**Product:** floor-standing spot welding machine, worked by foot

**Who needs it**
- Small sheet-metal and wire workshops that join two overlapping sheets of mild steel, 0.5 to 1.5 mm each.
- One operator, with both hands on the work. Most of these shops have no compressed air or cooling water.

**What it must do**
- Press the electrodes together with at least 900 N before current flows, however hard the operator pushes. If they have not closed on the work, no current may flow.
- Open at least 10 mm for everyday work, and be adjustable to at least 35 mm for flanged parts.
- Reach at least 230 mm from the cabinet's front to the electrodes.
- Have the electrodes meet 750 to 1,000 mm above the floor.
- Offer at least four current levels and a weld time adjustable from 0.2 to 1.5 s.
- Make ten half-second spots a minute, all day.

**The operator's effort**
- Foot force to start a weld: at most 250 N at everyday openings and 450 N at the widest.
- Foot travel: at most 200 mm.
- It must survive an 800 N stamp.
- Users replace and re-dress worn electrodes with hand tools.

**Where it stands**
- Dry indoor workshop. It may be bolted to the floor.
- Cabinet and base, without arms and pedal: at most 350 mm wide and 550 mm deep.
- Mass: at most 130 kg.
- Supply: 415 V, 50 Hz, two lines and earth, 20 A slow fuses, behind a wall isolator.

**Business**
- 300 machines a year.
- Factory cost: at most £1,000 a machine, with no more than £3,000 of dedicated tooling.

---

**What the brief adds up to**

The hard requirement is a force that does not depend on the foot, proven before current flows. I aim for about 1,100 N when the weld starts. The force rises as the pedal goes on down, so the structure is sized for 1,500 N at the tips and 800 N on the tread.

The reach sets the levers. I take 262 mm from the front panel to the electrode's axis. With no water, every conductor must stay cool through its own section and the air around it.

**A rocker instead of a press slide**

The upper electrode could move straight down in a guide. That guide would carry 1,500 N × 262 mm = 393 Nm. On an 80 mm guide this is a pair of side forces of 4.9 kN, on surfaces that need accurate machining and stay exposed to weld dirt.

A rocker needs only a pin in two plain bushes, inside the cabinet. Its price is an arc: the upper arm still slopes 9.1° when the tips meet, so the upper electrode's face is cut at that angle to land flat. The rocker wins.

Its pivot lies 72 mm behind the panel's face. The tip is then 334 mm from the pivot, and the tail eye 304 mm behind it. Two 8 mm cheeks, 64 mm high at the pivot, carry 1,500 N × 334 mm = 501 Nm. With the hub's hole taken out, that is about 51 MPa.

**One narrow column**

The transformer core is 200 mm wide. Beside the 104 mm wide rocker it would need 304 mm between the rails. The base is 100 mm wider than that space, so the machine would be 404 mm wide and miss the limit.

I stack the parts instead: pedal at the bottom, transformer above it, rocker on top, and a rod running up behind the transformer. The rails stand 210 mm apart and the base is 310 mm wide.

Front and rear panels of 3 mm sheet, joined by 80 × 6 mm rails, are the frame. The side covers carry no load, so 1.2 mm sheet is enough and saves mass.

**A spring sets the force, and its slide starts the weld**

A rigid rod would pass on whatever the foot gives. So the rod lifts the rocker's tail through a preloaded spring. Until the tips meet, the spring acts as a solid strut. Then the rocker stops and the rod slides on through a guide block in the tail.

The spring has 7 mm wire, a 47 mm outside diameter and 12 active coils, which gives 32 N/mm. It is fitted 34 mm short of its free length. A limit switch on the guide block trips after about 3.5 mm of slide: 32 × 37.5 = 1,200 N, times 304/334, gives about 1,090 N at the tips.

At the pedal's stop the slide is 12.9 mm and the tips press with up to 1,360 N, or about 1,440 N with 3 mm of sheet between them. Flex in the arms takes some of this away.

The switch senses the squeeze and not the pedal's position. If the tips are worn or set too far apart, the rod does not slide and no current flows.

**Two leverages for one foot**

The tread's middle is 551 mm from the pedal's pivot. A rod eye at 80 mm gives a leverage of 6.9, so 1,200 N asks 174 N of the foot, plus the return springs. But that eye rises only 23 mm, too little for a 35 mm opening. An eye at 160 mm rises 46 mm but asks 349 N plus the springs, too much for everyday work.

The lever therefore has both eyes. For wide work the user moves the rod to the outer eye, resets its two lower nuts by 16 mm and slides the lower electrode 29 mm down, which opens the tips to 40 mm.

The stirrup is 145 mm wide and the panel's slots are 36 mm, so the stirrup is bolted to the lever's two bars from outside.

**Current without water**

The core's tongue is 80 × 110 mm. At 2.6 V a turn and 50 Hz that is about 1.3 T. Taps at 160 to 236 turns give 2.6 to 1.8 V in five steps.

Phase control by thyristors would give stepless current. The brief asks for four levels and the cost aim is tight, so a bought cam switch, a contactor and a standard timer do the work.

The secondary is one turn of 60 × 8 mm copper, 480 mm². Assuming 7,500 A, ten half-second spots a minute equal about 2,200 A continuous, or 4.5 A/mm². Louvres in both covers let the air through.

The brass arms fare worse. Over its free 200 mm each loses about 55 W through 0.024 m² of surface; at 15 W/m²K that is some 150 K above the room. They need a better conductor, such as chromium copper, or more section, and the whole circuit's heat must be worked out.

The arms are 38 mm brass bar. From the holder's mouth to the electrode is 200 mm, so 1,500 N bends the lower arm with 56 MPa.

Each arm is pinched in a slit cast-brass holder. Laminate plates, sleeves and washers keep both holders off the steelwork, which would otherwise short the turn. A cap with two screws grips each electrode, so one hex key is enough to change it.

**Making 300 a year**

The cost and tooling limits rule out press tools. Panels are laser-cut and folded with one bend radius. Rails, lugs and brackets are sawn from flat bar. The covers are punched with a louvre tool.

The holders are sand-cast, because their flange, socket and lugs would waste much brass if cut from solid. They need draft and 3 mm of machining stock on the end faces.

Pivot holes are reamed in line after welding, since weld pull would put them out of line. Pedal and rocker use the same design of pin, hub and bush.

Bought parts include the laminations, primary winding, flexible shunts, timer, contactor, fuses, switches, bushes, threaded rod and fasteners.

**Putting it together**

1. Weld and coat the cabinet, rocker, pedal lever and stirrup.
2. Fit the pedal lever, its stops and the lower holder.
3. Lower the transformer through the open top by hoist and bolt it down.
4. Fit the rocker, then the shunts, then the rod with its spring and switch.
5. Screw on the control plate, wired on the bench, and connect it.
6. Fit the top, stirrup, arms and electrodes. Set the tips and the preload.
7. Close the covers, then weld samples.

**Check against the brief**

- Force before current (900 N): met by calculation, about 1,090 N. No current on open tips: met at the start of a weld by the switch's place; whether the current stops when the pedal is let go early is to be tested. The switch only feeds the timer's start input, so the timer must drop out with it, or an added relay must break the contactor's coil circuit. With no sheet in place the tips close on each other and current does flow: missed there. A switch would have to tell 1 mm of sheet from worn tips, so the buyer is to be asked whether this may stand.
- Opening (10 and 35 mm): met, 11 mm as set and 40 mm at the widest.
- Reach (230 mm): met, 262 mm to the contact point and 231 mm at the least, at the top of the leaning upper electrode.
- Meeting height (750 to 1,000 mm): met, 877 mm, or 848 mm with the lower electrode set down.
- Current levels (four): met, five. Weld time (0.2 to 1.5 s): met, 0.1 to 2 s.
- Sheet range, duty and the 20 A fuses under weld pulses: to be tested, the duty only once the arms are changed.
- Foot force: estimated at 200 N, and 390 N at the widest opening; to be tested.
- Foot travel (200 mm): met, 157 mm at the tread's middle and 166 mm at the stirrup's front edge.
- 800 N stamp: the pedal bars see about 68 MPa, or twice that with the foot over one bar; to be tested.
- Electrodes changed with hand tools: met, with a 5 mm hex key. A file re-dresses the tips, the upper one to its slant.
- Size (350 × 550 mm): met, 310 × 472 mm including the cable gland, and 504 mm deep over the arm holders.
- Mass: estimated at 113 kg, to be weighed.
- Cost and tooling: not costed; £1,000 and £3,000 stay open until parts, casting patterns and jigs are priced. Stock sections, air cooling, tapped current control and bought controls serve them.

Some weak spots remain. The upper shunt flexes at every stroke and is a wear part. For the 40 mm setting the upper tip must be filed to about 4° and the upper arm drawn about 6.5 mm out of its holder, or the tips meet out of line. The outer eye must not be used with a small opening: after 24 mm of slide the lock nut under the rod's guide sleeve meets the spring's upper seat, and a stamp could then press the tips with well over 2,000 N. The rocker, the arms and all that holds them must therefore be sized for 800 × 551/160 × 304/334 = 2,510 N, which may add mass. The tread stands about 240 mm high at rest, so the foot has to be lifted. An 11 mm gap admits a fingertip, and there is no guard. The upper electrode needs a ring that drops ahead of its tip and blocks the pedal if a finger holds it up; its link and its room beside flanges have to be worked out, and it adds cost. An 800 N stamp on the tread can tip a loose machine, so the four floor anchors are needed.

Open points, none of them settled in the model that follows:

- Fingers at the tips: holds up release.
- Strength under a stamp on the outer eye: holds up release.
- Heat in the arms, and current after an early release of the pedal: hold up release.
- Current without a sheet: release waits for the buyer's answer.

design.py (build123d, millimetres) builds the pieces and their assembly, and ends with product, the parts list, where each made piece names the folder of its shop programs. Its other words: bodies: what moves as one, the first standing still; joins: how the copies of a body hold; joints: a tree, each at 0 in the pose drawn; after: joints that move first; holds_by: the pair that keeps a setting, or hand, or load; stops: copies that meet at the end of a range; loops: pins that close a linkage; followers: pushed along until they touch; springs: their two ends; cables: drawn only; order: each copy with the way it comes from, and how far; show: about six seconds of the product at work; comes_out: pulls right out; yearly: how many are made in a year; spec: the ratings, loads, sizes and flows of such a product; turn: leaves its place by turning. Part 1 of 2:

FILE: design.py
"""Pedal-operated rocker-arm spot welder, 6 kVA, 415 V, air-cooled.

The arms point to -y; the front panel's face is y = 0. The pedal lifts a rod, the rod lifts the rocker's tail through
a preloaded spring until the tips meet, and then slides on through the tail. Only this slide trips the weld timer, so no
current flows before the tips press with the force that is set.
As set, the tips open 11 mm; the weld starts with 1,100 N between them, for 200 N on the tread, and at the pedal's stop,
157 mm down, they press with up to 1,360 N. With the rod in the pedal's outer eyes and the lower electrode 29 down, they open 40 mm.
It is fed through a wall isolator, and its base takes four floor anchors.
"""
from math import acos, asin, atan2, cos, degrees, hypot, radians, sin, tan

from build123d import *


# Cabinet
WIDTH, DEPTH, HEIGHT = 250, 410, 1000
T = 3  # sheet of the cabinet, and its inside bend radius
RETURN = 25  # side flanges of the front and rear panels
BASE_OUT, BASE_ANGLE = 30, 35
ANCHOR_D, ANCHOR_IN, BASE_CORNER = 9, 13, 3  # floor holes for M8 anchors
UPSTAND, RELIEF = 35, 3  # behind the side covers
OPENING_Y = RETURN + 1  # where the flanges of base and top begin
KEYHOLE_R, KEYHOLE_W, KEYHOLE_H, KEYHOLE_DROP = 29, 38, 44, 11  # the upper one is longer for the rocker's swing
SLOT_W, SLOT_Z = 36, (37, 158)
HATCH_OPENING, HATCH, HATCH_Z = (160, 260), (196, 290), 785
HATCH_SCREWS = [(x * 89, y * 90) for x in (-1, 1) for y in (-1, 1)]
CLINCH_HOLE = 8.7  # for M6 self-clinching nuts
TOP_PLAY, TOP_HOLE, TOP_LUG, TOP_SCREW_IN = 0.5, 7.5, 40, 25  # the top lifts off for the hoist

# Side covers
COVER_T, COVER_DEEP, COVER_FRONT, COVER_Z = 1.2, 16, 5, (18, 996)
SPACER_L = 15  # between a cover's face and the front panel's flange
COVER_X = WIDTH / 2 + SPACER_L
COVER_LAP, COVER_LAP_SCREW, COVER_LAP_Z = 41, 32, (180, 522, 880)  # the rear flange laps the rear panel
COVER_SCREW_Y, COVER_SCREW_Z = 15, (89, 522, 955)
LOUVRE_L, LOUVRE_W, LOUVRE_H = 66, 16, 6
LOUVRE_PITCH, LOUVRE_COUNT, LOUVRE_Z = (144, 24), (2, 17), 514

# Rails, bracket and stops inside
RAIL_H, RAIL_T, RAIL_L = 80, 6, DEPTH - 2 * T
RAIL_X, PIN_UP = 105, 20  # inner faces; a pivot's height above its rail's lower edge
PLATE_H, PLATE_T = 80, 12
BRACKET_W, CLEAT_W, BRACKET_SCREW_X, BRACKET_SCREW_PITCH = 184, 40, 78, 50
STOP_BAR = (144, 30, 12)
STOP_Y, UP_STOP_Z, STOP_SCREW_L, STOP_TIP_R = T + STOP_BAR[1] / 2, 175, 40, 4.4

# Holders, arms and electrodes
ARM_D, ARM_L, CAP_L, CLAMP_GAP = 38, 270, 22, 1  # drawn bar, h11, in an H7 socket
CAP_SCREW_X, CAP_SINK = 12.5, 3
ELECTRODE_D, TIP_D, TIP_L = 16, 4, 20
UPPER_ELECTRODE_L, LOWER_ELECTRODE_L, UPPER_TIP, LOWER_TIP = 128, 166, 110, 115  # tips: from the arm's axis
LOWER_Z, THROAT, ELECTRODE_SLIDE = 762, 262, 50
HOLDER_D, HOLDER_L, LOWER_HOLDER_Y = 50, 88, 26
FLANGE_W, FLANGE_T, FLANGE_TAB = 76, 14, 72
LUG_W, LUG_L, LUG_H, LUG_BACK, PINCH_Z = 34, 26, 39, 3, 29
PINCH_Y = LUG_BACK + LUG_L / 2 - HOLDER_L
SLIT_W, SAW_D, SAW_Y, SAW_Z = 2, 80, -58, 55
DRAFT, STOCK, SOCKET_EDGE = 1.5, 3, 1.5
HOLDER_PITCH, TERMINAL_X, TERMINAL_Z = 48, 15, -58
HOLDER_SCREWS = [(x * HOLDER_PITCH / 2, z * HOLDER_PITCH / 2) for x in (-1, 1) for z in (-1, 1)]
TERMINAL_BOLTS = [(x * TERMINAL_X, TERMINAL_Z) for x in (-1, 1)]
INSULATOR_T, SLEEVE_D, SLEEVE_BORE, SLEEVE_L = 4, 11.5, 8.5, 11.5

# Rocker and pedal
ROCKER_Y, ROCKER_Z, ROCKER_TILT, REACH = 72, 935, 11, 320.5
PEDAL_Y, PEDAL_Z, PEDAL_TILT, PEDAL_SWING, PEDAL_L = 215, 87, 14, 16.5, 584
ROD_Y, PEDAL_TAIL, PEDAL_LONG_TAIL = 370, 80, 160  # the rod's head; the inner eye for a light foot, the outer for a wide opening
ROCKER_NOSE, ROCKER_PLATE_W, ROCKER_H = 22, 104, 64
CHEEK_X, CHEEK_T, CHEEK_END = 37, 8, 16
PEDAL_CHEEK_H, PEDAL_CHEEK_NOSE, CRANK, CRANK_W, CRANK_NECK = 48, 110, 85, 36, 12
HUB_D, HUB_WALL, HUB_L = 30, 5, 203  # the tube's wall before it is reamed
BUSH_BORE, BUSH_D, BUSH_L, BUSH_FLANGE_D, BUSH_FLANGE_T = 16, 22, 13, 28, 3  # ISO 2795
BUSH_TIGHT = 0.045  # s7 in H7
PIN_D, PIN_END, GROOVE_D, GROOVE_W = 15.95, 5, 12, 1.35  # grooves for DIN 6799 clips
PIN_GRIP = 2 * (RAIL_X + RAIL_T) + 1.5
PIN_L = PIN_GRIP + 2 * PIN_END
BAR, BAR_R, BAR_FROM, BAR_L = 25, 2, 25, 300
BAR_X = CHEEK_X + CHEEK_T + BAR / 2
TUBE, TUBE_WALL, TUBE_R, TUBE_FROM, PEDAL_BOLTS_AT = 30, 2, 3, 244, (16, 68)  # EN 10305-5 tube, its seam on top
TUBE_UP = (TUBE - BAR) / 2 - TUBE_WALL  # the screws draw the lower wall onto the bar; as much is free at each side
PEDAL_BOLT_HOLE = 10
TUBE_L = PEDAL_L - TUBE / 2 - TUBE_FROM  # to the middle of the mitre
TREAD = (136, 60, 3)
ROCKER_TAIL = (ROD_Y - ROCKER_Y) / cos(radians(ROCKER_TILT))

# Pressure rod, springs and trigger
ROD_D, ROD_L, ROD_TOP, ROD_HOLE = 16, 920, 60, 16.5  # its end stands ROD_TOP above the rocker's eyes
SWIVEL_L, SWIVEL_W, SWIVEL_H, SHOULDER = 73, 30, 25, 10
BLOCK_W, BLOCK_FRONT = 60, 40
GUIDE_D, GUIDE_BORE, GUIDE_L = 19.95, 16.25, 61  # a smooth sleeve over the thread, where the rod slides
GUIDE_BUSH_BORE, GUIDE_BUSH_D, GUIDE_BUSH_L = 20, 24, 32  # DIN 1850-3
SEAT_D, SEAT_T, SPIGOT_D, SPIGOT_L, UPPER_SEAT_BORE = 50, 4, 32, 8, 24.25
FORCE_SPRING = {"wire": 7, "outer": 47, "active_coils": 12, "free_length": 172, "fitted_length": 138}  # 32 N/mm, 1,080 N as set
EYE_Y, EYE_D, HOOK_HOLE = 386, 14, 6
CAM_D, CAM_TOP_D, CAM_RAMP, CAM_L = 38, 26, 10, 28
TRIGGER_Z, ROLLER_D, ROLLER_OUT, TRIGGER_STROKE = 40, 10, 20, 5.5  # the roller, from the rocker's eyes and the rod's axis
TRIGGER_NECK, TRIGGER_NUT, TRIGGER_OFF = 15, 3, 6  # two nuts on its neck set the switch 3 either way
SWITCH_LUG, LUG_SCREWS = (60, 66), [(-20, 0), (20, 0)]
TIE_HOLE, TIE_UP, LUG_TIE, PLATE_TIE = 5, 6, (22, 42), (-40, 893)  # two ties grip the trigger's lead, which moves with the rocker

# Transformer: one turn of 480 mm2; taps at 160, 176, 194, 214 and 236 turns give 2.6 to 1.8 V
TONGUE, STACK, CORE_Y, CORE_Z = 80, 110, 205, 740  # EI 240 laminations
CORE_BOLTS = [(x * TONGUE, z * 1.25 * TONGUE) for x in (-1, 1) for z in (-1, 1)]
CORE_HOLE, CORE_SLEEVE_D, CORE_SLEEVE_L = 11, 10.5, 115.5
COIL_L, COIL_BUILD, FORMER_PLAY, DUCT = 118, 26, 0.5, 8  # the duct lies between the coil's back and the secondary
PACKING_W, PACKING_L, PACKING_T = 110, 150, 3
FRAME_W, FRAME_WINDOW, FRAME_FOOT, MOUNT_X, MOUNT_OUT, MOUNT_HOLE = 200, (124, 162), 48, 86, 36, 11
STRAP_W, STRAP_T, STRAP_R, STRAP_END = 60, 8, 16, 45
STRAP_Y, STRAP_Z = STACK / 2 + COIL_BUILD + DUCT + STRAP_T / 2, TONGUE / 2 + COIL_BUILD + PACKING_T + STRAP_T / 2
LAP_Y, LAP_L, SHUNT_R, LOWER_SHUNT_R = 92, 40, 16, 25  # the upper shunt flexes in its two long legs
STRAP_PATH = [(LAP_Y - LAP_L / 2 - CORE_Y, STRAP_Z), (STRAP_Y, STRAP_Z), (STRAP_Y, -STRAP_Z), (LAP_Y - LAP_L / 2 - CORE_Y, -STRAP_Z)]
LAP_HOLES = [(x, LAP_Y - CORE_Y) for x, z in TERMINAL_BOLTS]

# Controls, one above the other on a plate at the front of the right side; mains entry on the rear panel
CONTROL_Y, CONTROL_PLATE_Y, CONTROL_PLATE_Z = 58, (7, 110), (230, 905)
CONTROL_SCREW_Y, CONTROL_SCREW_Z, SPACER_NOTCH = 16, (260, 460, 670, 875), 16
TIMER_AT, SELECTOR_AT, CONTACTOR_AT, FUSES_AT, CONTROL_FUSES_AT = [(0, z) for z in (850, 680, 510, 400, 290)]
BEZEL, BEZEL_T, CUTOUT, WINDOW = 48, 4, 45, 60  # IEC 61554, 48 x 48; the windows are in the right cover
BEZEL_PITCH, SPINDLE_HOLE = 36, 10  # of a 25 A cam switch
BEZEL_SCREWS = [(x * BEZEL_PITCH / 2, z * BEZEL_PITCH / 2) for x in (-1, 1) for z in (-1, 1)]
CONTROL_DEEP, SELECTOR_DEEP = 70, 58
GLAND_AT, GLAND_D, CABLE_D = (70, 330), 25, 14
EARTHS_AT, PLATE_EARTH = [(x, z) for z in (270, 240) for x in (85, 55)], (-38, 245)
EAR_SCREWS, EAR_T = [(0, -42), (0, 42)], 4
TAPS, TAP_STEP, POST_D, POST_H = 5, 60, 6, 6
SELECTOR_POSTS = [(0, 0)] + [(15 * cos(radians(360 * k / TAPS)), 15 * sin(radians(360 * k / TAPS))) for k in range(TAPS)]
SIX_POSTS = [(x, z) for z in (-15, 15) for x in (-14, 0, 14)]
FOUR_POSTS = [(x, z) for z in (-22, 22) for x in (-10, 10)]
COIL_POSTS = [(42, 14 * (k - TAPS / 2)) for k in range(TAPS + 1)]
THERMOSTAT_POSTS = [(54, 14), (54, 28)]
TRIGGER_POSTS, TRIGGER_DEEP = [(0, -12), (0, 12)], 24

# Standard parts. Across flats, bolt head's height, nut's height
HEX = {4: (7, 2.8, 3.2), 6: (10, 4, 5.2), 8: (13, 5.3, 6.8), 10: (16, 6.4, 8.4), 16: (24, 10, 14.8)}
WASHER_T, THICK_WASHER_T, INSULATING_WASHER_T, TOOTHED_T, CONICAL_T = 1.6, 4, 3, 0.7, {8: 2, 10: 2.5}
UP, DOWN = (Align.CENTER, Align.CENTER, Align.MIN), (Align.CENTER, Align.CENTER, Align.MAX)

# Frames: the levers about their pivots, the holders at their back faces, the arms where the electrodes cross them
ROCKER = Pos(0, ROCKER_Y, ROCKER_Z) * Rot(X=-ROCKER_TILT)
PEDAL = Pos(0, PEDAL_Y, PEDAL_Z) * Rot(X=-PEDAL_TILT)
HOLDERS = [ROCKER * Pos(Y=-ROCKER_NOSE - PLATE_T - INSULATOR_T), Pos(0, LOWER_HOLDER_Y, LOWER_Z)]
TO_FRONT, TO_REAR, TO_RIGHT, TO_LEFT, OVER = Rot(X=90), Rot(X=-90), Rot(Y=90), Rot(Y=-90), Rot(X=180)
SIDE_VIEW = Location(Plane.YZ)
ARMS = [ROCKER * Pos(Y=-REACH) * TO_FRONT, Pos(0, -THROAT, LOWER_Z) * TO_FRONT]
CRANK_EYE = (PEDAL * Pos(Z=CRANK)).position
RETURN_SPRING = {"wire": 2.8, "outer": 25, "active_coils": 24, "free_length": 110, "fitted_length": round(EYE_Y - CRANK_EYE.Y, 1)}


def bent(points, t, r=None):
    """Section of a sheet of thickness t along its middle line; the inside radius is t unless given."""
    with BuildSketch(mode=Mode.PRIVATE) as section:
        with BuildLine():
            FilletPolyline(*points, radius=r or 1.5 * t)
        trace(line_width=t)
    return section.sketch


def channel(width, left, right, t):
    """U section on y = 0, by its outside sizes."""
    x = (width - t) / 2
    return bent([(-x, left), (-x, t / 2), (x, t / 2), (x, right)], t)


def holes(points, d, plane=Plane.XY):
    """Through holes in the piece that is being built."""
    with Locations(plane), Locations(*points):
        Cylinder(d / 2, 2 * HEIGHT, mode=Mode.SUBTRACT)


# ---------------------------------------------------------------- cabinet


def base_side_ends():
    """Flat of a base side: y = 0 is the cabinet's side, the flange lies toward -y."""
    with BuildSketch(mode=Mode.PRIVATE) as flat:
        with Locations((0, -BASE_OUT)):
            Rectangle(DEPTH + 2 * BASE_OUT, BASE_OUT + 2 * T, align=(Align.CENTER, Align.MIN))
        fillet(flat.vertices().group_by(Axis.Y)[0], BASE_CORNER)
        with Locations((0, -2 * T)):
            Rectangle(DEPTH - 2 * OPENING_Y + 2 * RELIEF, 4 * T, align=(Align.CENTER, Align.MIN), mode=Mode.SUBTRACT)
        with Locations((0, ANCHOR_IN - BASE_OUT)), GridLocations(DEPTH + 2 * (BASE_OUT - ANCHOR_IN), 0, 2, 1):
            Circle(ANCHOR_D / 2, mode=Mode.SUBTRACT)
    return flat.sketch


def make_base_side():
    with BuildPart() as p:
        extrude(base_side_ends(), T)
        with BuildSketch(Plane.YZ):
            add(bent([(-2 * T, T / 2), (T / 2, T / 2), (T / 2, UPSTAND)], T))
        extrude(amount=DEPTH / 2 - OPENING_Y, both=True)
    return p.part


def angle_bar(length):
    with BuildPart(mode=Mode.PRIVATE) as p:
        with BuildSketch(Plane.YZ):
            Rectangle(BASE_ANGLE, T, align=Align.MIN)
            Rectangle(T, BASE_ANGLE, align=Align.MIN)
        extrude(amount=length / 2, both=True)
    return p.part


def make_base_end():
    return angle_bar(WIDTH - 4 * T)


def panel_blank():
    """Folded channel, face on z = 0 and y up from the floor."""
    with BuildPart(mode=Mode.PRIVATE) as p:
        with BuildSketch(Plane.XZ.offset(-HEIGHT)):
            add(channel(WIDTH, RETURN, RETURN, T))
        extrude(amount=HEIGHT - T)
    return p.part


def make_front_panel():
    upper_z = round(ROCKER_Z + ROCKER_Y * tan(radians(ROCKER_TILT)))
    with BuildPart() as p:
        add(panel_blank())
        with BuildSketch():
            with Locations(Pos(0, upper_z), Pos(0, LOWER_Z) * Rot(Z=180)):
                Circle(KEYHOLE_R)
                RectangleRounded(KEYHOLE_W, KEYHOLE_H, T, align=(Align.CENTER, Align.MIN))
            with Locations((0, upper_z - KEYHOLE_DROP / 2)):
                SlotCenterToCenter(KEYHOLE_DROP, 2 * KEYHOLE_R, rotation=90)
            with Locations((-BAR_X, SLOT_Z[0]), (BAR_X, SLOT_Z[0])):
                RectangleRounded(SLOT_W, SLOT_Z[1] - SLOT_Z[0], T / 2, align=(Align.CENTER, Align.MIN))
        extrude(amount=T, mode=Mode.SUBTRACT)
        holes([(z, COVER_SCREW_Y) for z in COVER_SCREW_Z], CLINCH_HOLE, Plane.YZ)
        with Locations(Plane.YZ.offset(-WIDTH / 2)), Locations(*[(z, CONTROL_SCREW_Y) for z in CONTROL_SCREW_Z]):
            Hole(CLINCH_HOLE / 2, T)  # for the control plate
    return p.part


def about(centre, points):
    return [(centre[0] + x, centre[1] + y) for x, y in points]


REAR_SCREWS = [(s * (COVER_X + COVER_T - COVER_LAP_SCREW), z) for s in (-1, 1) for z in COVER_LAP_Z] + about((0, HATCH_Z), HATCH_SCREWS)
EYES = [(s * (CHEEK_X + CHEEK_T / 2), CRANK_EYE.Z) for s in (-1, 1)]
BEZEL_HOLES = about(SELECTOR_AT, BEZEL_SCREWS)
UNIT_HOLES = [at for unit in (CONTACTOR_AT, FUSES_AT, CONTROL_FUSES_AT) for at in about(unit, EAR_SCREWS)]


def make_rear_panel():
    with BuildPart() as p:
        add(panel_blank())
        with BuildSketch():
            with Locations((0, HATCH_Z)):
                RectangleRounded(*HATCH_OPENING, 6)
            with Locations(GLAND_AT):
                Circle((GLAND_D + 0.5) / 2)
        extrude(amount=T, mode=Mode.SUBTRACT)
        holes(EYES + EARTHS_AT, 6.6)
        holes(REAR_SCREWS, CLINCH_HOLE)
    return p.part


TOP_SCREWS = [(x * (RAIL_X - TOP_SCREW_IN), y * (RAIL_L / 2 - TOP_SCREW_IN)) for x in (-1, 1) for y in (-1, 1)]


def top_ends():
    """Flat of the top, which lies inside the two panels."""
    with BuildSketch(mode=Mode.PRIVATE) as flat:
        RectangleRounded(WIDTH - 2 * (T + TOP_PLAY), RAIL_L - 2 * TOP_PLAY, T)
        with GridLocations(WIDTH - 2 * T, 0, 2, 1):
            Rectangle(4 * T, DEPTH - 2 * OPENING_Y + 2 * RELIEF, mode=Mode.SUBTRACT)
    return flat.sketch


def make_top():
    with BuildPart() as p:
        extrude(top_ends(), T)
        with BuildSketch(Plane.XZ):
            add(channel(WIDTH, RETURN, RETURN, T))
        extrude(amount=DEPTH / 2 - OPENING_Y, both=True)
        holes(TOP_SCREWS, TOP_HOLE)
    return p.part


def flat_bar(length, height, t, bores):
    """Drilled flat bar about its middle, on z = 0; bores: {diameter: points}."""
    with BuildPart() as p:
        Box(length, height, t, align=UP)
        for d, points in bores.items():
            holes(points, d)
    return p.part


TOP_RAIL_HOLES = {BUSH_BORE: [(ROCKER_Y - DEPTH / 2, PIN_UP - RAIL_H / 2)]}
BOTTOM_RAIL_HOLES = {BUSH_BORE: [(PEDAL_Y - DEPTH / 2, PIN_UP - RAIL_H / 2)]}
MOUNT_Y = STACK / 2 + MOUNT_OUT
BEARER_HOLES = [(y * MOUNT_Y, RAIL_X - MOUNT_X) for y in (-1, 1)]
BRACKET_SCREWS = [(x * BRACKET_SCREW_X, z * BRACKET_SCREW_PITCH / 2) for x in (-1, 1) for z in (-1, 1)]
CLEAT_X = RAIL_X - CLEAT_W / 2
CLEAT_HOLES = [(BRACKET_SCREW_X - CLEAT_X, z * BRACKET_SCREW_PITCH / 2) for z in (-1, 1)]
STOP_HOLES = [(x * BAR_X, 0) for x in (-1, 1)]
TOP_LUG_HOLE = (TOP_LUG / 2 - TOP_SCREW_IN,) * 2


def make_top_rail():
    return flat_bar(RAIL_L, RAIL_H, RAIL_T, TOP_RAIL_HOLES)


def make_middle_rail():
    return flat_bar(RAIL_L, RAIL_H, RAIL_T, {})


def make_bottom_rail():
    return flat_bar(RAIL_L, RAIL_H, RAIL_T, BOTTOM_RAIL_HOLES)


def make_top_lug():
    return flat_bar(TOP_LUG, TOP_LUG, RAIL_T, {6: [TOP_LUG_HOLE]})


def make_bearer():  # the transformer stands on two
    with BuildPart() as p:
        add(angle_bar(RAIL_L))
        holes(BEARER_HOLES, MOUNT_HOLE)
    return p.part


def make_cleat():
    return flat_bar(CLEAT_W, PLATE_H, PLATE_T, {10: CLEAT_HOLES})


def make_holder_bracket():
    return flat_bar(BRACKET_W, PLATE_H, PLATE_T, {12: HOLDER_SCREWS + BRACKET_SCREWS})


def make_stop_bar():
    return flat_bar(*STOP_BAR, {10: STOP_HOLES})


CONTROL_SCREWS = [(CONTROL_Y - CONTROL_SCREW_Y, z) for z in CONTROL_SCREW_Z]


def make_control_plate():  # wired on the bench, then screwed to the front panel's flange
    (front, rear), (bottom, top) = CONTROL_PLATE_Y, CONTROL_PLATE_Z
    with BuildPart() as p:
        with BuildSketch():
            with Locations((CONTROL_Y - rear, bottom)):
                RectangleRounded(rear - front, top - bottom, T, align=Align.MIN)
            with Locations((CONTROL_Y - front, COVER_SCREW_Z[1])):
                RectangleRounded(2 * (RETURN - front), SPACER_NOTCH, T, mode=Mode.SUBTRACT)
            with Locations(TIMER_AT):
                Rectangle(CUTOUT, CUTOUT, mode=Mode.SUBTRACT)
        extrude(amount=T)
        holes([SELECTOR_AT], SPINDLE_HOLE)
        holes(BEZEL_HOLES + UNIT_HOLES, 4.5)
        holes(CONTROL_SCREWS + [PLATE_EARTH], 6.6)
        holes([PLATE_TIE], TIE_HOLE)
    return p.part


COVER_W, COVER_H = DEPTH + COVER_T - COVER_FRONT, COVER_Z[1] - COVER_Z[0]
COVER_MID = (COVER_FRONT + COVER_W / 2, COVER_Z[0] + COVER_H / 2)


def cover_points(front):
    """Screw holes and the middle of the louvres on a cover's face; front: the way along x to the machine's front."""
    screws = [(front * (COVER_MID[0] - COVER_SCREW_Y), z - COVER_MID[1]) for z in COVER_SCREW_Z]
    return screws, (front * (COVER_MID[0] - DEPTH / 2), LOUVRE_Z - COVER_MID[1])

def side_cover(front):
    """Louvred tray: the face lies on z = 0, the louvres rise and open downward, the flanges hang."""
    t = COVER_T
    screws, louvres = cover_points(front)
    with BuildPart(mode=Mode.PRIVATE) as hood:
        Wedge(LOUVRE_L, LOUVRE_H, LOUVRE_W, LOUVRE_H, LOUVRE_W, LOUVRE_L - LOUVRE_H, LOUVRE_W, rotation=(90, 0, 0),
              align=(Align.CENTER, Align.MIN, Align.CENTER))
    with BuildPart() as p:
        with BuildSketch(Plane((0, 0, t), x_dir=(front, 0, 0), z_dir=(0, front, 0))):
            add(channel(COVER_W, COVER_LAP, COVER_DEEP, t))
        extrude(amount=COVER_H / 2 - 2 * t, both=True)
        with BuildSketch(Plane((0, 0, t), x_dir=(0, 1, 0), z_dir=(-1, 0, 0))):
            add(channel(COVER_H, COVER_DEEP, COVER_DEEP, t))
        extrude(amount=COVER_W / 2 - 2 * t, both=True)
        for z, mode in ((t, Mode.ADD), (0, Mode.SUBTRACT)):
            with Locations((*louvres, z)), GridLocations(*LOUVRE_PITCH, *LOUVRE_COUNT):
                add(hood.part, mode=mode)
        holes(screws, 6.6)
        holes([(z - COVER_MID[1], t - COVER_LAP_SCREW) for z in COVER_LAP_Z], 7, Plane.YZ)
    return p.part


def make_left_cover():
    return side_cover(1)


WINDOWS = [(CONTROL_Y - COVER_MID[0], z - COVER_MID[1]) for x, z in (SELECTOR_AT, TIMER_AT)]


def make_right_cover():
    with BuildPart() as p:
        add(side_cover(-1))
        with Locations(*WINDOWS):
            Box(WINDOW, WINDOW, COVER_T, align=UP, mode=Mode.SUBTRACT)
    return p.part


def make_hatch():  # reaches the force nuts
    with BuildPart() as p:
        with BuildSketch():
            RectangleRounded(*HATCH, 6)
        extrude(amount=COVER_T)
        holes(HATCH_SCREWS, 6.6)
    return p.part


# ---------------------------------------------------------------- holders, arms, electrodes


def holder_casting(lugs):
    """The raw casting, parted on x = 0, with stock on both ends; lugs: 1 on top, -1 underneath."""
    with BuildPart(mode=Mode.PRIVATE) as p:
        with BuildSketch(Plane.YZ):
            with Locations((-FLANGE_T, -FLANGE_TAB)):
                Rectangle(FLANGE_T + STOCK, FLANGE_TAB + FLANGE_W / 2, align=Align.MIN)
        extrude(amount=FLANGE_W / 2, both=True, taper=DRAFT)
        corners = [e for e in p.edges() if abs(e.center().X) > FLANGE_W / 2 - 1 and e.length < 2 * FLANGE_T]
        fillet(corners, 6)
        with BuildSketch(Plane.XZ):
            Circle(HOLDER_D / 2)
        extrude(amount=HOLDER_L + STOCK)
        fillet(p.edges(Select.NEW), 3)
        with BuildPart(mode=Mode.PRIVATE) as lug:
            with BuildSketch(Plane.YZ):
                with Locations((PINCH_Y, lugs * LUG_H / 2)):
                    RectangleRounded(LUG_L, LUG_H, 8)
            extrude(amount=LUG_W / 2, both=True, taper=DRAFT)
            fillet(lug.faces().filter_by(Plane.YZ).edges(), 3)
        add(lug.part)
        fillet(p.edges(Select.NEW), 2.5)
    return p.part


def holder(lugs):
    with BuildPart() as p:
        add(holder_casting(lugs))
        Box(2 * FLANGE_W, HOLDER_L, 4 * FLANGE_W, align=(Align.CENTER, Align.MAX, Align.CENTER), mode=Mode.INTERSECT)
        holes([(0, 0)], ARM_D, Plane.XZ)
        chamfer(p.faces().sort_by(Axis.Y)[0].inner_wires()[0].edges(), SOCKET_EDGE)
        with BuildSketch(Plane.XZ):
            with Locations(*HOLDER_SCREWS, *TERMINAL_BOLTS):
                Circle(8 / 2)
        extrude(amount=FLANGE_T + STOCK, mode=Mode.SUBTRACT)
        holes([(PINCH_Y, lugs * PINCH_Z)], 8, Plane.YZ)
        with Locations(Plane.YZ), Locations((PINCH_Y, lugs * PINCH_Z)):
            Cylinder(9 / 2, LUG_W, align=UP, mode=Mode.SUBTRACT)
        with BuildSketch(Plane.YZ):
            SlotCenterPoint((-HOLDER_L, lugs * SAW_Z), (SAW_Y, lugs * SAW_Z), SAW_D)
        extrude(amount=SLIT_W / 2, both=True, mode=Mode.SUBTRACT)
    return p.part


def make_upper_holder():
    return holder(1)


def make_lower_holder():
    return holder(-1)


CAP_SCREWS = [(x * CAP_SCREW_X, 0) for x in (-1, 1)]
ARM_THREAD, EDGE = 15, 0.5


def make_arm():
    """About the electrode's axis, which is y. Arm and cap each hold less than half of the seat."""
    with BuildPart() as p:
        with Locations((0, 0, -CLAMP_GAP / 2)):
            Cylinder(ARM_D / 2, ARM_L, align=DOWN)
            with Locations(*CAP_SCREWS):
                Hole(6 / 2, ARM_THREAD)
        chamfer(p.edges().sort_by(Axis.Z)[0], 2 * EDGE)
        holes([(0, 0)], ELECTRODE_D, Plane.XZ)
    return p.part


def make_cap():
    with BuildPart() as p:
        with Locations((0, 0, CLAMP_GAP / 2)):
            Cylinder(ARM_D / 2, CAP_L, align=UP)
        chamfer(p.edges().sort_by(Axis.Z)[-1], EDGE)
        with Locations((0, 0, CLAMP_GAP / 2 + CAP_L)), Locations(*CAP_SCREWS):
            CounterBoreHole(6.4 / 2, 10.4 / 2, CAP_SINK)
        holes([(0, 0)], ELECTRODE_D, Plane.XZ)
    return p.part


def turned(*profile):
    """Solid of revolution about z from its (radius, z) corners."""
    with BuildPart() as p:
        with BuildSketch(Plane.XZ):
            Polygon(*profile, align=None)
        revolve(axis=Axis.Z)
    return p.part


# The rocker turns until the tips meet, and the upper face is cut at the slant that the arm has then, so that it lands flat.
TIP_SLANT = degrees(atan2(UPPER_TIP, REACH) + asin((LOWER_Z + LOWER_TIP - ROCKER_Z) / hypot(REACH, UPPER_TIP)))
TIP_STOCK = 1


def tip_radius(z):
    return TIP_D / 2 - z * (ELECTRODE_D - TIP_D) / 2 / TIP_L


def electrode(length, stock=0):
    r = ELECTRODE_D / 2
    return turned((0, stock), (0, -length), (r - EDGE, -length), (r, EDGE - length), (r, -TIP_L), (tip_radius(stock), stock))


def make_upper_electrode():
    with BuildPart() as p:
        add(electrode(UPPER_ELECTRODE_L, TIP_STOCK))
        split(bisect_by=Plane(Rot(X=TIP_SLANT)), keep=Keep.BOTTOM)
    return p.part


def make_lower_electrode():
    return electrode(LOWER_ELECTRODE_L)


def make_insulator():
    return flat_bar(PLATE_H, PLATE_H, INSULATOR_T, {9: HOLDER_SCREWS})


def ring(outer, bore, length):
    return turned((bore / 2, 0), (outer / 2, 0), (outer / 2, length), (bore / 2, length))


def make_sleeve():  # keeps a holder's screw off the steel
    return ring(SLEEVE_D, SLEEVE_BORE, SLEEVE_L)


# ---------------------------------------------------------------- rocker, pedal and rod


def make_rocker_plate():
    return flat_bar(ROCKER_PLATE_W, PLATE_H, PLATE_T, {12: HOLDER_SCREWS})


def make_rocker_cheek():
    with BuildPart() as p:
        with BuildSketch() as s:
            side = [(-ROCKER_NOSE, ROCKER_H / 2), (ROCKER_H / 2, ROCKER_H / 2), (ROCKER_TAIL + CHEEK_END, CHEEK_END)]
            Polygon(*[(x, -y) for x, y in side], *side[::-1], align=None)
            fillet(s.vertices().group_by(Axis.X)[-1], 10)
        extrude(amount=CHEEK_T)
        holes([(0, 0)], HUB_D + 0.2)
        holes([(ROCKER_TAIL, 0)], SHOULDER)
    return p.part


PEDAL_EYES = [(PEDAL_TAIL, 0), (PEDAL_LONG_TAIL, 0)]


def make_pedal_cheek():  # its crank carries a return spring
    h, end, eye = PEDAL_CHEEK_H / 2, PEDAL_LONG_TAIL + CHEEK_END, EYE_D / 2
    with BuildPart() as p:
        with BuildSketch() as s:
            Polygon((-PEDAL_CHEEK_NOSE, -h), (h, -h), (end, -CHEEK_END), (end, CHEEK_END), (0, h), (-CRANK_NECK, CRANK - eye),
                    (0, CRANK - eye), (0, CRANK + eye), (-2 * CRANK_NECK, CRANK + eye), (-CRANK_W, h), (-PEDAL_CHEEK_NOSE, h), align=None)
            fillet([v for v in s.vertices() if v.X != 0 or v.Y == h], 4)
            with Locations((0, CRANK)):
                Circle(eye)
        extrude(amount=CHEEK_T)
        holes([(0, 0)], HUB_D + 0.2)
        holes(PEDAL_EYES, SHOULDER)
        holes([(0, CRANK)], HOOK_HOLE)
    return p.part


def make_hub():
    with BuildPart() as p:
        Cylinder(HUB_D / 2, HUB_L)
        Hole(BUSH_D / 2)
    return p.part


def make_pivot_pin():
    with BuildPart() as p:
        Cylinder(PIN_D / 2, PIN_L)
        chamfer(p.edges().filter_by(GeomType.CIRCLE), 1)
        with BuildSketch(Plane.XZ):
            with Locations((GROOVE_D / 2, 0)), GridLocations(0, PIN_GRIP + GROOVE_W, 1, 2):
                Rectangle(PIN_D, GROOVE_W, align=(Align.MIN, Align.CENTER))
        revolve(axis=Axis.Z, mode=Mode.SUBTRACT)
    return p.part


def square_tube(start, end):
    with BuildPart(mode=Mode.PRIVATE) as p:
        with BuildSketch(Plane.XZ.offset(start)):
            RectangleRounded(TUBE, TUBE, TUBE_R)
            RectangleRounded(TUBE - 2 * TUBE_WALL, TUBE - 2 * TUBE_WALL, TUBE_R - TUBE_WALL, mode=Mode.SUBTRACT)
        extrude(amount=end - start)
    return p.part


BAR_BOLTS = [(0, BAR_FROM - TUBE_FROM - at) for at in PEDAL_BOLTS_AT]


def make_pedal_bar():
    with BuildPart() as p:
        with BuildSketch(Plane.XZ):
            RectangleRounded(BAR, BAR, BAR_R)
        extrude(amount=BAR_L)
        holes(BAR_BOLTS, 8)
    return p.part


def pedal_side(hand):
    """Slides over a pedal bar; hand: the way along x to the long side of its mitre."""
    with BuildPart() as p:
        add(square_tube(0, TUBE_L + TUBE))
        split(bisect_by=Plane((0, -TUBE_L, 0), z_dir=(hand, 1, 0)))
        with Locations(Pos(Z=-TUBE / 2) * OVER), Locations(*[(0, at) for at in PEDAL_BOLTS_AT]):
            Hole(PEDAL_BOLT_HOLE / 2, TUBE_WALL)
    return p.part


def make_pedal_side():
    return pedal_side(1)


def make_left_pedal_side():
    return pedal_side(-1)


def make_pedal_front():
    with BuildPart() as p:
        add(square_tube(-BAR_X - TUBE, BAR_X + TUBE))
        for s in (-1, 1):
            split(bisect_by=Plane((0, s * BAR_X, 0), z_dir=(1, -s, 0)))
    return p.part


def make_tread():
    with BuildPart() as p:
        with BuildSketch():
            RectangleRounded(*TREAD[:2], 5)
        extrude(amount=TREAD[2])
    return p.part


SWIVEL_THREAD, LUG_THREAD = 16, 10


def make_swivel():  # rocks between two cheeks on shoulder screws
    with BuildPart() as p:
        Box(SWIVEL_L, SWIVEL_W, SWIVEL_H)
        Hole(ROD_HOLE / 2)
        with Locations(*p.faces().filter_by(Plane.YZ)):
            Hole(8 / 2, SWIVEL_THREAD)
    return p.part


def make_guide_block():  # the rocker's swivel: it holds the guide bush and carries the trigger
    with BuildPart() as p:
        with Locations((0, BLOCK_W / 2 - BLOCK_FRONT)):
            Box(SWIVEL_L, BLOCK_W, SWIVEL_H)
        Hole(GUIDE_BUSH_D / 2)
        with Locations(*[Rot(Y=a) * Pos(Z=SWIVEL_L / 2) for a in (-90, 90)]):
            Hole(8 / 2, SWIVEL_THREAD)
        with Locations(Plane.XZ.offset(BLOCK_FRONT)), Locations(*LUG_SCREWS):
            Hole(6 / 2, LUG_THREAD)
    return p.part


def make_switch_lug():
    with BuildPart() as p:
        with BuildSketch():
            with Locations((0, -SWIVEL_H / 2)):
                RectangleRounded(*SWITCH_LUG, 6, align=(Align.CENTER, Align.MIN))
        extrude(amount=T)
        holes([(0, TRIGGER_Z)], 12.5)
        holes(LUG_SCREWS, 6.6)
        holes([LUG_TIE], TIE_HOLE)
    return p.part


def make_guide_sleeve():
    with BuildPart() as p:
        add(ring(GUIDE_D, GUIDE_BORE, GUIDE_L))
        chamfer(p.faces().sort_by(Axis.Z)[-1].outer_wire().edges(), EDGE)
    return p.part


def spring_seat(bore):
    r, top = bore / 2, SEAT_T + SPIGOT_L
    return turned((r, 0), (SEAT_D / 2, 0), (SEAT_D / 2, SEAT_T), (SPIGOT_D / 2, SEAT_T), (SPIGOT_D / 2, top - 1), (SPIGOT_D / 2 - 1, top), (r, top))


def make_spring_seat():
    return spring_seat(ROD_HOLE)


def make_upper_seat():  # centred on the guide bush
    return spring_seat(UPPER_SEAT_BORE)


def make_cam():  # the rod's head: it rests on the guide block, and trips the switch once it has lifted 3.5 off it
    r = GUIDE_BORE / 2
    return turned((r, 0), (CAM_D / 2, 0), (CAM_D / 2, CAM_L - CAM_RAMP), (CAM_TOP_D / 2, CAM_L), (r, CAM_L))


def make_force_spring():
    return ring(FORCE_SPRING["outer"], FORCE_SPRING["outer"] - 2 * FORCE_SPRING["wire"], FORCE_SPRING["fitted_length"])


def make_return_spring():
    return ring(RETURN_SPRING["outer"], RETURN_SPRING["outer"] - 2 * RETURN_SPRING["wire"], RETURN_SPRING["fitted_length"])


# ---------------------------------------------------------------- transformer


def posts(points, z):
    """Screw terminals on the unit that is being built."""
    with Locations((0, 0, z)), Locations(*points):
        Cylinder(POST_D / 2, POST_H, align=UP)


def make_e_stack():
    with BuildPart() as p:
        with Locations((TONGUE / 4, 0)):
            Box(2 * TONGUE, 3 * TONGUE, STACK)
        with GridLocations(0, 1.5 * TONGUE, 1, 2):
            Box(1.5 * TONGUE, TONGUE / 2, STACK, mode=Mode.SUBTRACT)
        holes(CORE_BOLTS[2:], CORE_HOLE)
    return p.part


def make_i_stack():
    with BuildPart() as p:
        with Locations((-TONGUE, 0)):
            Box(TONGUE / 2, 3 * TONGUE, STACK)
        holes(CORE_BOLTS[:2], CORE_HOLE)
    return p.part


def make_primary():
    """Taped coil on its former, with the start, five taps and its thermal cut-out's leads on its front face, away from the hatch."""
    with BuildPart() as p:
        with BuildSketch(Plane.YZ):
            RectangleRounded(TONGUE + 2 * COIL_BUILD, STACK + 2 * COIL_BUILD, COIL_BUILD)
            Rectangle(TONGUE + 2 * FORMER_PLAY, STACK + 2 * FORMER_PLAY, mode=Mode.SUBTRACT)
        extrude(amount=COIL_L / 2, both=True)
        posts(COIL_POSTS + THERMOSTAT_POSTS, STACK / 2 + COIL_BUILD)
    return p.part


def make_core_sleeve():  # with the insulating washers, it keeps the bolts and frames from forming a shorted turn
    return ring(CORE_SLEEVE_D, SLEEVE_BORE, CORE_SLEEVE_L)


def make_packing():  # one on each face of the secondary's legs: a barrier on the coil, and a wedge against the core
    with BuildPart() as p:
        with BuildSketch():
            RectangleRounded(PACKING_W, PACKING_L, 8)
        extrude(amount=PACKING_T)
    return p.part


FRAME_MOUNTS = [(x * MOUNT_X, MOUNT_OUT) for x in (-1, 1)]


def make_clamp_frame():
    """The lower flange is the foot; the holes of the upper one take the hoist's shackles."""
    with BuildPart() as p:
        with BuildSketch(Plane.YZ):
            add(channel(3 * TONGUE, FRAME_FOOT, FRAME_FOOT, T))
        extrude(amount=FRAME_W / 2, both=True)
        with BuildSketch():
            RectangleRounded(*FRAME_WINDOW, T)
        extrude(amount=T, mode=Mode.SUBTRACT)
        holes(CORE_BOLTS, CORE_HOLE)
        holes(FRAME_MOUNTS, MOUNT_HOLE, Plane.XZ)
    return p.part


def make_secondary():
    """One turn of copper bar round the primary; each leg laps a shunt, so that neither arm loads it."""
    with BuildPart() as p:
        with BuildSketch(Plane.YZ):
            add(bent(STRAP_PATH, STRAP_T, STRAP_R))
        extrude(amount=STRAP_W / 2, both=True)
        holes(LAP_HOLES, 9)
    return p.part


SHUNTS = [Pos(0, LAP_Y, CORE_Z + s * (STRAP_Z + STRAP_T)) for s in (1, -1)]


def shunt(lap, holder, tilt, radius):
    """Pack of copper foils with press-welded ends, about the middle of its lap on the secondary."""
    tab = lap.inverse() * holder
    top = (tab * Pos(0, STRAP_T / 2, -STRAP_END)).position
    with BuildPart() as p:
        with BuildSketch(Plane.YZ):
            add(bent([(top.Y, top.Z), (top.Y - top.Z * tan(radians(tilt)), 0), (LAP_L / 2, 0)], STRAP_T, radius))
        extrude(amount=STRAP_W / 2, both=True)
        with GridLocations(2 * TERMINAL_X, 0, 2, 1):
            Hole(9 / 2, STRAP_T)
        with Locations(tab * TO_FRONT), Locations(*TERMINAL_BOLTS):
            Hole(9 / 2, STRAP_T)
    return p.part


def make_shunt():
    return shunt(SHUNTS[0], HOLDERS[0], ROCKER_TILT, SHUNT_R)


def make_lower_shunt():
    return shunt(SHUNTS[1], HOLDERS[1], 0, LOWER_SHUNT_R)


# ---------------------------------------------------------------- bought controls: z points into the cabinet
# Each is its envelope, its fixing holes and its screw terminals


def make_selector():
    with BuildPart() as p:
        with BuildSketch(Plane.XY.offset(T)):
            RectangleRounded(CUTOUT, CUTOUT, 2)
        extrude(amount=SELECTOR_DEEP - T)
        posts(SELECTOR_POSTS, SELECTOR_DEEP)
        with Locations(Pos(Z=T) * OVER):
            Hole(6.1 / 2, 20)
            with Locations(*BEZEL_SCREWS):
                Hole(4 / 2, 10)
    return p.part


def make_selector_dial():
    with BuildPart() as p:
        with BuildSketch():
            RectangleRounded(BEZEL, BEZEL, 2)
        extrude(amount=-BEZEL_T)
        holes(BEZEL_SCREWS, 4.5)
        holes([(0, 0)], SPINDLE_HOLE)
        with Locations((0, 0, -BEZEL_T)), PolarLocations(19, TAPS + 1, 90, TAP_STEP * (TAPS + 1)):  # off, and the five taps
            Box(5, 1, 0.6, mode=Mode.SUBTRACT)
    return p.part


def make_selector_knob():  # with the switch's spindle
    with BuildPart() as p:
        Cylinder(15, 6, align=DOWN)
        with BuildSketch():
            Polygon((-5, -14), (5, -14), (5, 6), (0, 14.5), (-5, 6), align=None)
        extrude(amount=-21)
        Cylinder(3, 27, align=UP)
    return p.part


def make_timer():
    with BuildPart() as p:
        with BuildSketch():
            RectangleRounded(BEZEL, BEZEL, 2)
        extrude(amount=-BEZEL_T)
        Box(CUTOUT - 0.5, CUTOUT - 0.5, CONTROL_DEEP, align=UP)
        posts(SIX_POSTS, CONTROL_DEEP)
        with Locations((0, 8, -BEZEL_T)):
            Box(36, 16, 2, mode=Mode.SUBTRACT)
        with Locations((0, -12, -BEZEL_T)), GridLocations(13, 0, 3, 1):
            Box(9, 7, 1)
    return p.part


def make_timer_clip():
    with BuildPart() as p:
        Box(BEZEL, BEZEL + 10, 12, align=UP)
        Box(CUTOUT - 0.5, CUTOUT - 0.5, 12, align=UP, mode=Mode.SUBTRACT)
    return p.part

def eared_unit(terminals):
    with BuildPart() as p:
        Box(45, 96, EAR_T, align=UP)
        holes(EAR_SCREWS, 4.5)
        Box(45, 68, CONTROL_DEEP - T, align=UP)
        posts(terminals, CONTROL_DEEP - T)
    return p.part


def make_contactor():
    return eared_unit(SIX_POSTS)


def make_fuse_block():
    return eared_unit(FOUR_POSTS)


def make_trigger():
    """Limit switch; its M12 x 1 neck points to -z."""
    with BuildPart() as p:
        Box(18, 48, TRIGGER_DEEP, align=UP)
        Cylinder(6, TRIGGER_NECK, align=DOWN)
        posts(TRIGGER_POSTS, TRIGGER_DEEP)
        Cylinder(8.1 / 2, 2 * TRIGGER_NECK, mode=Mode.SUBTRACT)
    return p.part


def make_trigger_plunger():
    with BuildPart() as p:
        Cylinder(ROLLER_D / 2, 6, rotation=(0, 90, 0))
        Cylinder(4, BLOCK_FRONT + T + TRIGGER_OFF - ROLLER_OUT, align=UP)
    return p.part


# ---------------------------------------------------------------- standard parts


def hexagon(across, height):
    """Adds a hexagon head to the piece that is being built."""
    with BuildSketch(mode=Mode.PRIVATE) as section:
        RegularPolygon(across / 2, 6, major_radius=False)
    extrude(section.sketch, height)


def shank(d, length):
    return turned((0, 0), (0, -length), (d / 2 - 0.6, -length), (d / 2, 0.6 - length), (d / 2, 0))


def make_bolt(d, length):
    with BuildPart() as p:
        hexagon(*HEX[d][:2])
        add(shank(d, length))
    return p.part


def make_nut(d, height=None, across=None):
    with BuildPart() as p:
        hexagon(across or HEX[d][0], height or HEX[d][2])
        Hole(d / 2)
    return p.part


def make_screw(d, length, head, height, key):
    with BuildPart() as p:
        Cylinder(head / 2, height, align=UP)
        fillet(p.edges().sort_by(Axis.Z)[-1], head / 10 if height >= d else height / 2)
        with BuildSketch(Plane.XY.offset(height)):
            RegularPolygon(key / 2, 6, major_radius=False)
        extrude(amount=-height / 2, mode=Mode.SUBTRACT)
        add(shank(d, length))
    return p.part


def make_shoulder_screw():
    with BuildPart() as p:
        add(make_screw(8, SHOULDER + 13, 16, 7, 5))
        Cylinder((SHOULDER - 0.05) / 2, SHOULDER, align=DOWN)
    return p.part


def make_bush():
    r, seat, flange = BUSH_BORE / 2, (BUSH_D + BUSH_TIGHT) / 2, BUSH_FLANGE_D / 2
    return turned((r, -BUSH_L), (seat, -BUSH_L), (seat, 0), (flange, 0), (flange, BUSH_FLANGE_T), (r, BUSH_FLANGE_T))


def make_clinch_nut():
    return turned((3, -0.9), (CLINCH_HOLE / 2, -0.9), (CLINCH_HOLE / 2, 0), (5.5, 0), (5.5, 4), (3, 4))


def make_clip():
    with BuildPart() as p:
        add(ring(23, GROOVE_D, 1.3))
        Box(10, 23, 3, align=(Align.CENTER, Align.MIN, Align.CENTER), mode=Mode.SUBTRACT)
    return p.part


def make_eye_bolt():
    with BuildPart() as p:
        Cylinder(EYE_D / 2, 7, rotation=(0, 90, 0))
        add(shank(6, 30))
        holes([(0, 0)], HOOK_HOLE, Plane.YZ)
    return p.part


def make_spacer():
    with BuildPart() as p:
        hexagon(HEX[6][0], SPACER_L)
        add(shank(6, 8))
        with Locations((0, 0, SPACER_L)):
            Hole(6 / 2, 10)
    return p.part


def make_cable_tie():
    stem, barb = TIE_HOLE / 2 - 0.1, TIE_HOLE / 2 + 0.3
    with BuildPart() as p:
        add(turned((0, -T - 3), (stem - 0.5, -T - 3), (barb, -T), (stem, -T), (stem, 0), (5, 0), (5, TIE_UP / 2), (0, TIE_UP / 2)))
        with BuildSketch(Plane.XZ), Locations((0, TIE_UP)):
            Circle(3.5)
            Circle(2.3, mode=Mode.SUBTRACT)
        extrude(amount=2, both=True)
    return p.part


def make_gland():
    with BuildPart() as p:
        hexagon(29, 5)
        add(turned((0, -10), (GLAND_D / 2, -10), (GLAND_D / 2, 7), (16, 7), (16, 26), (12, 32), (0, 32)))
        Hole(CABLE_D / 2)
    return p.part


# ---------------------------------------------------------------- assembly

REAR = Pos(Y=DEPTH) * TO_FRONT  # on the rear panel's outer face: x, then height, then inward
CORE = Pos(0, CORE_Y, CORE_Z)
CONTROLS = Pos(WIDTH / 2 + T, CONTROL_Y) * Rot(Z=180) * SIDE_VIEW  # on the control plate's outer face: forward, height, inward
ROD_HEAD, ROD_FOOT = (ROCKER * Pos(Y=ROCKER_TAIL)).position, (PEDAL * Pos(Y=PEDAL_TAIL)).position
ROD_SPAN = (ROD_HEAD - ROD_FOOT).length
ROD = Pos(ROD_HEAD) * Rot(X=-degrees(asin((ROD_HEAD - ROD_FOOT).Y / ROD_SPAN)))
SWIVELS = [ROD, ROD * Pos(Z=-ROD_SPAN)]
CAM = ROD * Pos(Z=SWIVEL_H / 2)
SPRING_TOP = ROD * Pos(Z=-SWIVEL_H / 2 - SEAT_T)
SPRING_FOOT = SPRING_TOP * Pos(Z=-FORCE_SPRING["fitted_length"])
LUG = ROD * Pos(Y=-BLOCK_FRONT) * TO_FRONT
TRIGGER = LUG * Pos(0, TRIGGER_Z, T + TRIGGER_OFF)
TIES = [LUG * Pos(*LUG_TIE, T), CONTROLS * Pos(*PLATE_TIE, T) * Rot(Z=-90)]
BRACKET_Y = LOWER_HOLDER_Y + INSULATOR_T
HALVES = [Rot(), Rot(Z=180)]
SIDES = (-1, 1)


def outward(x, y, z):
    """Place with its z pointing away from the machine's middle plane."""
    return Pos(x, y, z) * (TO_RIGHT if x > 0 else TO_LEFT)


def on_rear(points, inside=None):
    """Places on the rear panel, z outward from its outer face or, with inside, inward at that depth."""
    return [REAR * Pos(x, z, inside or 0) * (OVER if inside is None else Rot()) for x, z in points]


def on_controls(points, inside=None):
    """The same on the control plate."""
    return [CONTROLS * Pos(x, z, inside or 0) * (OVER if inside is None else Rot()) for x, z in points]


def on_earths(inside=None):
    """The same for the earth studs of both."""
    return on_rear(EARTHS_AT, inside) + on_controls([PLATE_EARTH], inside)


def behind_holders(y, points, frames=HOLDERS):
    return [h * Pos(x, y, z) * TO_REAR for h in frames for x, z in points]


def bar_face(y, swing, face):
    """Height of the pedal bars' top (1) or underside (-1) at y."""
    slope = radians(PEDAL_TILT - swing)
    return PEDAL_Z + (PEDAL_Y - y) * tan(slope) + face * BAR / 2 / cos(slope)


if __name__ == "__main__":
    nut16, thin16, washer8, pan6 = make_nut(16), make_nut(16, 8), ring(16, 8.4, WASHER_T), make_screw(6, 10, 12, 4.6, 4)
    thick8, insulating8 = ring(21, 8.4, THICK_WASHER_T), ring(22, SLEEVE_BORE, INSULATING_WASHER_T)
    conical8, conical10, toothed = ring(18, 8.4, CONICAL_T[8]), ring(23, 10.5, CONICAL_T[10]), ring(11, 6.4, TOOTHED_T)
    nut_h, mid = HEX[16][2], Pos(Y=DEPTH / 2)
    behind_plate = INSULATOR_T + PLATE_T
    levers = [ROCKER, PEDAL]
    cheeks = [Pos(X=x) * SIDE_VIEW for x in (-CHEEK_X - CHEEK_T, CHEEK_X)]
    laps = [at * way * Pos(x, 0, STRAP_T / 2) for at, way in zip(SHUNTS, (Rot(), OVER)) for x, z in TERMINAL_BOLTS]
    under_laps = [at * Pos(Z=-2 * STRAP_T) * OVER for at in laps]
    tabs = behind_holders(STRAP_T, TERMINAL_BOLTS)
    holder_screws = behind_holders(behind_plate, HOLDER_SCREWS)
    bracket_screws = behind_holders(behind_plate, BRACKET_SCREWS, HOLDERS[1:])
    core_heads, core_nuts = [[CORE * way * Pos(x, z, STACK / 2 + T) for x, z in CORE_BOLTS] for way in (TO_FRONT, TO_REAR)]
    insulated = INSULATING_WASHER_T + THICK_WASHER_T
    bearers = Pos(0, CORE_Y, CORE_Z - 1.5 * TONGUE)
    mounts = [bearers * Pos(x * MOUNT_X, y * MOUNT_Y, T) for x in SIDES for y in SIDES]
    stirrup_at = PEDAL * Pos(Z=TUBE_UP)
    pedal_bolts = [stirrup_at * Pos(s * BAR_X, -TUBE_FROM - at, -TUBE / 2) * OVER for s in SIDES for at in PEDAL_BOLTS_AT]
    top_screws = [mid * Pos(x, y, HEIGHT) for x, y in TOP_SCREWS]
    lug_screws = [LUG * Pos(x, y, T) for x, y in LUG_SCREWS]
    cover_screws = [outward(s * (COVER_X + COVER_T), COVER_SCREW_Y, z) for s in SIDES for z in COVER_SCREW_Z]
    # The sloping bars meet the rims of the upper stop screws' tips, and of the lower ones' heads.
    stop_bars = [Pos(0, STOP_Y, UP_STOP_Z), Pos(0, STOP_Y + T, BASE_ANGLE - STOP_BAR[2])]
    stop_heads = [bar_face(STOP_Y - STOP_TIP_R, 0, 1) + STOP_SCREW_L, bar_face(STOP_Y + T - HEX[10][0] / 2, PEDAL_SWING, -1) - HEX[10][1]]

    assembly = Compound(children=[
        *[mid * h * Pos(X=-WIDTH / 2) * Rot(Z=-90) * make_base_side() for h in HALVES],  # Base side
        *[mid * h * Pos(Y=DEPTH / 2 - 2 * T) * make_base_end() for h in HALVES[::-1]],  # Base end
        Rot(Z=180) * TO_FRONT * make_front_panel(),  # Front panel-1
        REAR * make_rear_panel(),  # Rear panel-1
        *[at * Pos(Z=-COVER_T - SPACER_L - T) * OVER * make_clinch_nut() for at in cover_screws],  # Front clinch nut
        *[at * make_clinch_nut() for at in on_controls(CONTROL_SCREWS, 2 * T)],  # Control clinch nut
        *[at * make_clinch_nut() for at in on_rear(REAR_SCREWS, T)],  # Rear clinch nut
        Pos(0, DEPTH / 2, HEIGHT) * OVER * make_top(),  # Top-1
        *[at * Pos(Z=-T - RAIL_T) * Rot(Z=a) * Pos(TOP_LUG_HOLE).inverse() * make_top_lug() for at, a in zip(top_screws, (180, 90, -90, 0))],  # Top lug
        *[at * toothed for at in top_screws],  # Top washer
        *[at * Pos(Z=TOOTHED_T) * make_screw(6, 12, 10.5, 3.3, 4) for at in top_screws],  # Top screw
        *[Pos(x, DEPTH / 2, ROCKER_Z - PIN_UP + RAIL_H / 2) * SIDE_VIEW * make_top_rail() for x in (-RAIL_X - RAIL_T, RAIL_X)],  # Top rail
        *[Pos(x, DEPTH / 2, LOWER_Z) * SIDE_VIEW * make_middle_rail() for x in (-RAIL_X - RAIL_T, RAIL_X)],  # Middle rail
        *[Pos(x, DEPTH / 2, PEDAL_Z - PIN_UP + RAIL_H / 2) * SIDE_VIEW * make_bottom_rail() for x in (-RAIL_X - RAIL_T, RAIL_X)],  # Bottom rail
        *[Pos(0, BRACKET_Y, LOWER_Z) * TO_FRONT * h * Pos(X=CLEAT_X) * make_cleat() for h in HALVES[::-1]],  # Cleat
        *[at * make_stop_bar() for at in stop_bars],  # Stop bar
        *[bearers * h * Pos(X=-RAIL_X) * Rot(Z=90) * OVER * make_bearer() for h in HALVES],  # Bearer
        *[Pos(x, at.position.Y, z) * make_bolt(10, STOP_SCREW_L) for at, z in zip(stop_bars, stop_heads) for x, y in STOP_HOLES],  # Stop screw
        *[at * Pos(x, y, z) * make_nut(10) for at, z in zip(stop_bars, (-HEX[10][2], STOP_BAR[2])) for x, y in STOP_HOLES],  # Stop nut

        ROCKER * Pos(Y=-ROCKER_NOSE) * TO_FRONT * make_rocker_plate(),  # Rocker plate-1
        *[ROCKER * at * make_rocker_cheek() for at in cheeks],  # Rocker cheek
        *[PEDAL * at * make_pedal_cheek() for at in cheeks],  # Pedal cheek
        *[at * TO_RIGHT * make_hub() for at in levers],  # Hub
        *[at * outward(s * HUB_L / 2, 0, 0) * make_bush() for at in levers for s in SIDES],  # Bush
        *[at * TO_RIGHT * make_pivot_pin() for at in levers],  # Pivot pin
        *[Pos(at.position) * outward(s * PIN_GRIP / 2, 0, 0) * make_clip() for at in levers for s in SIDES],  # Clip
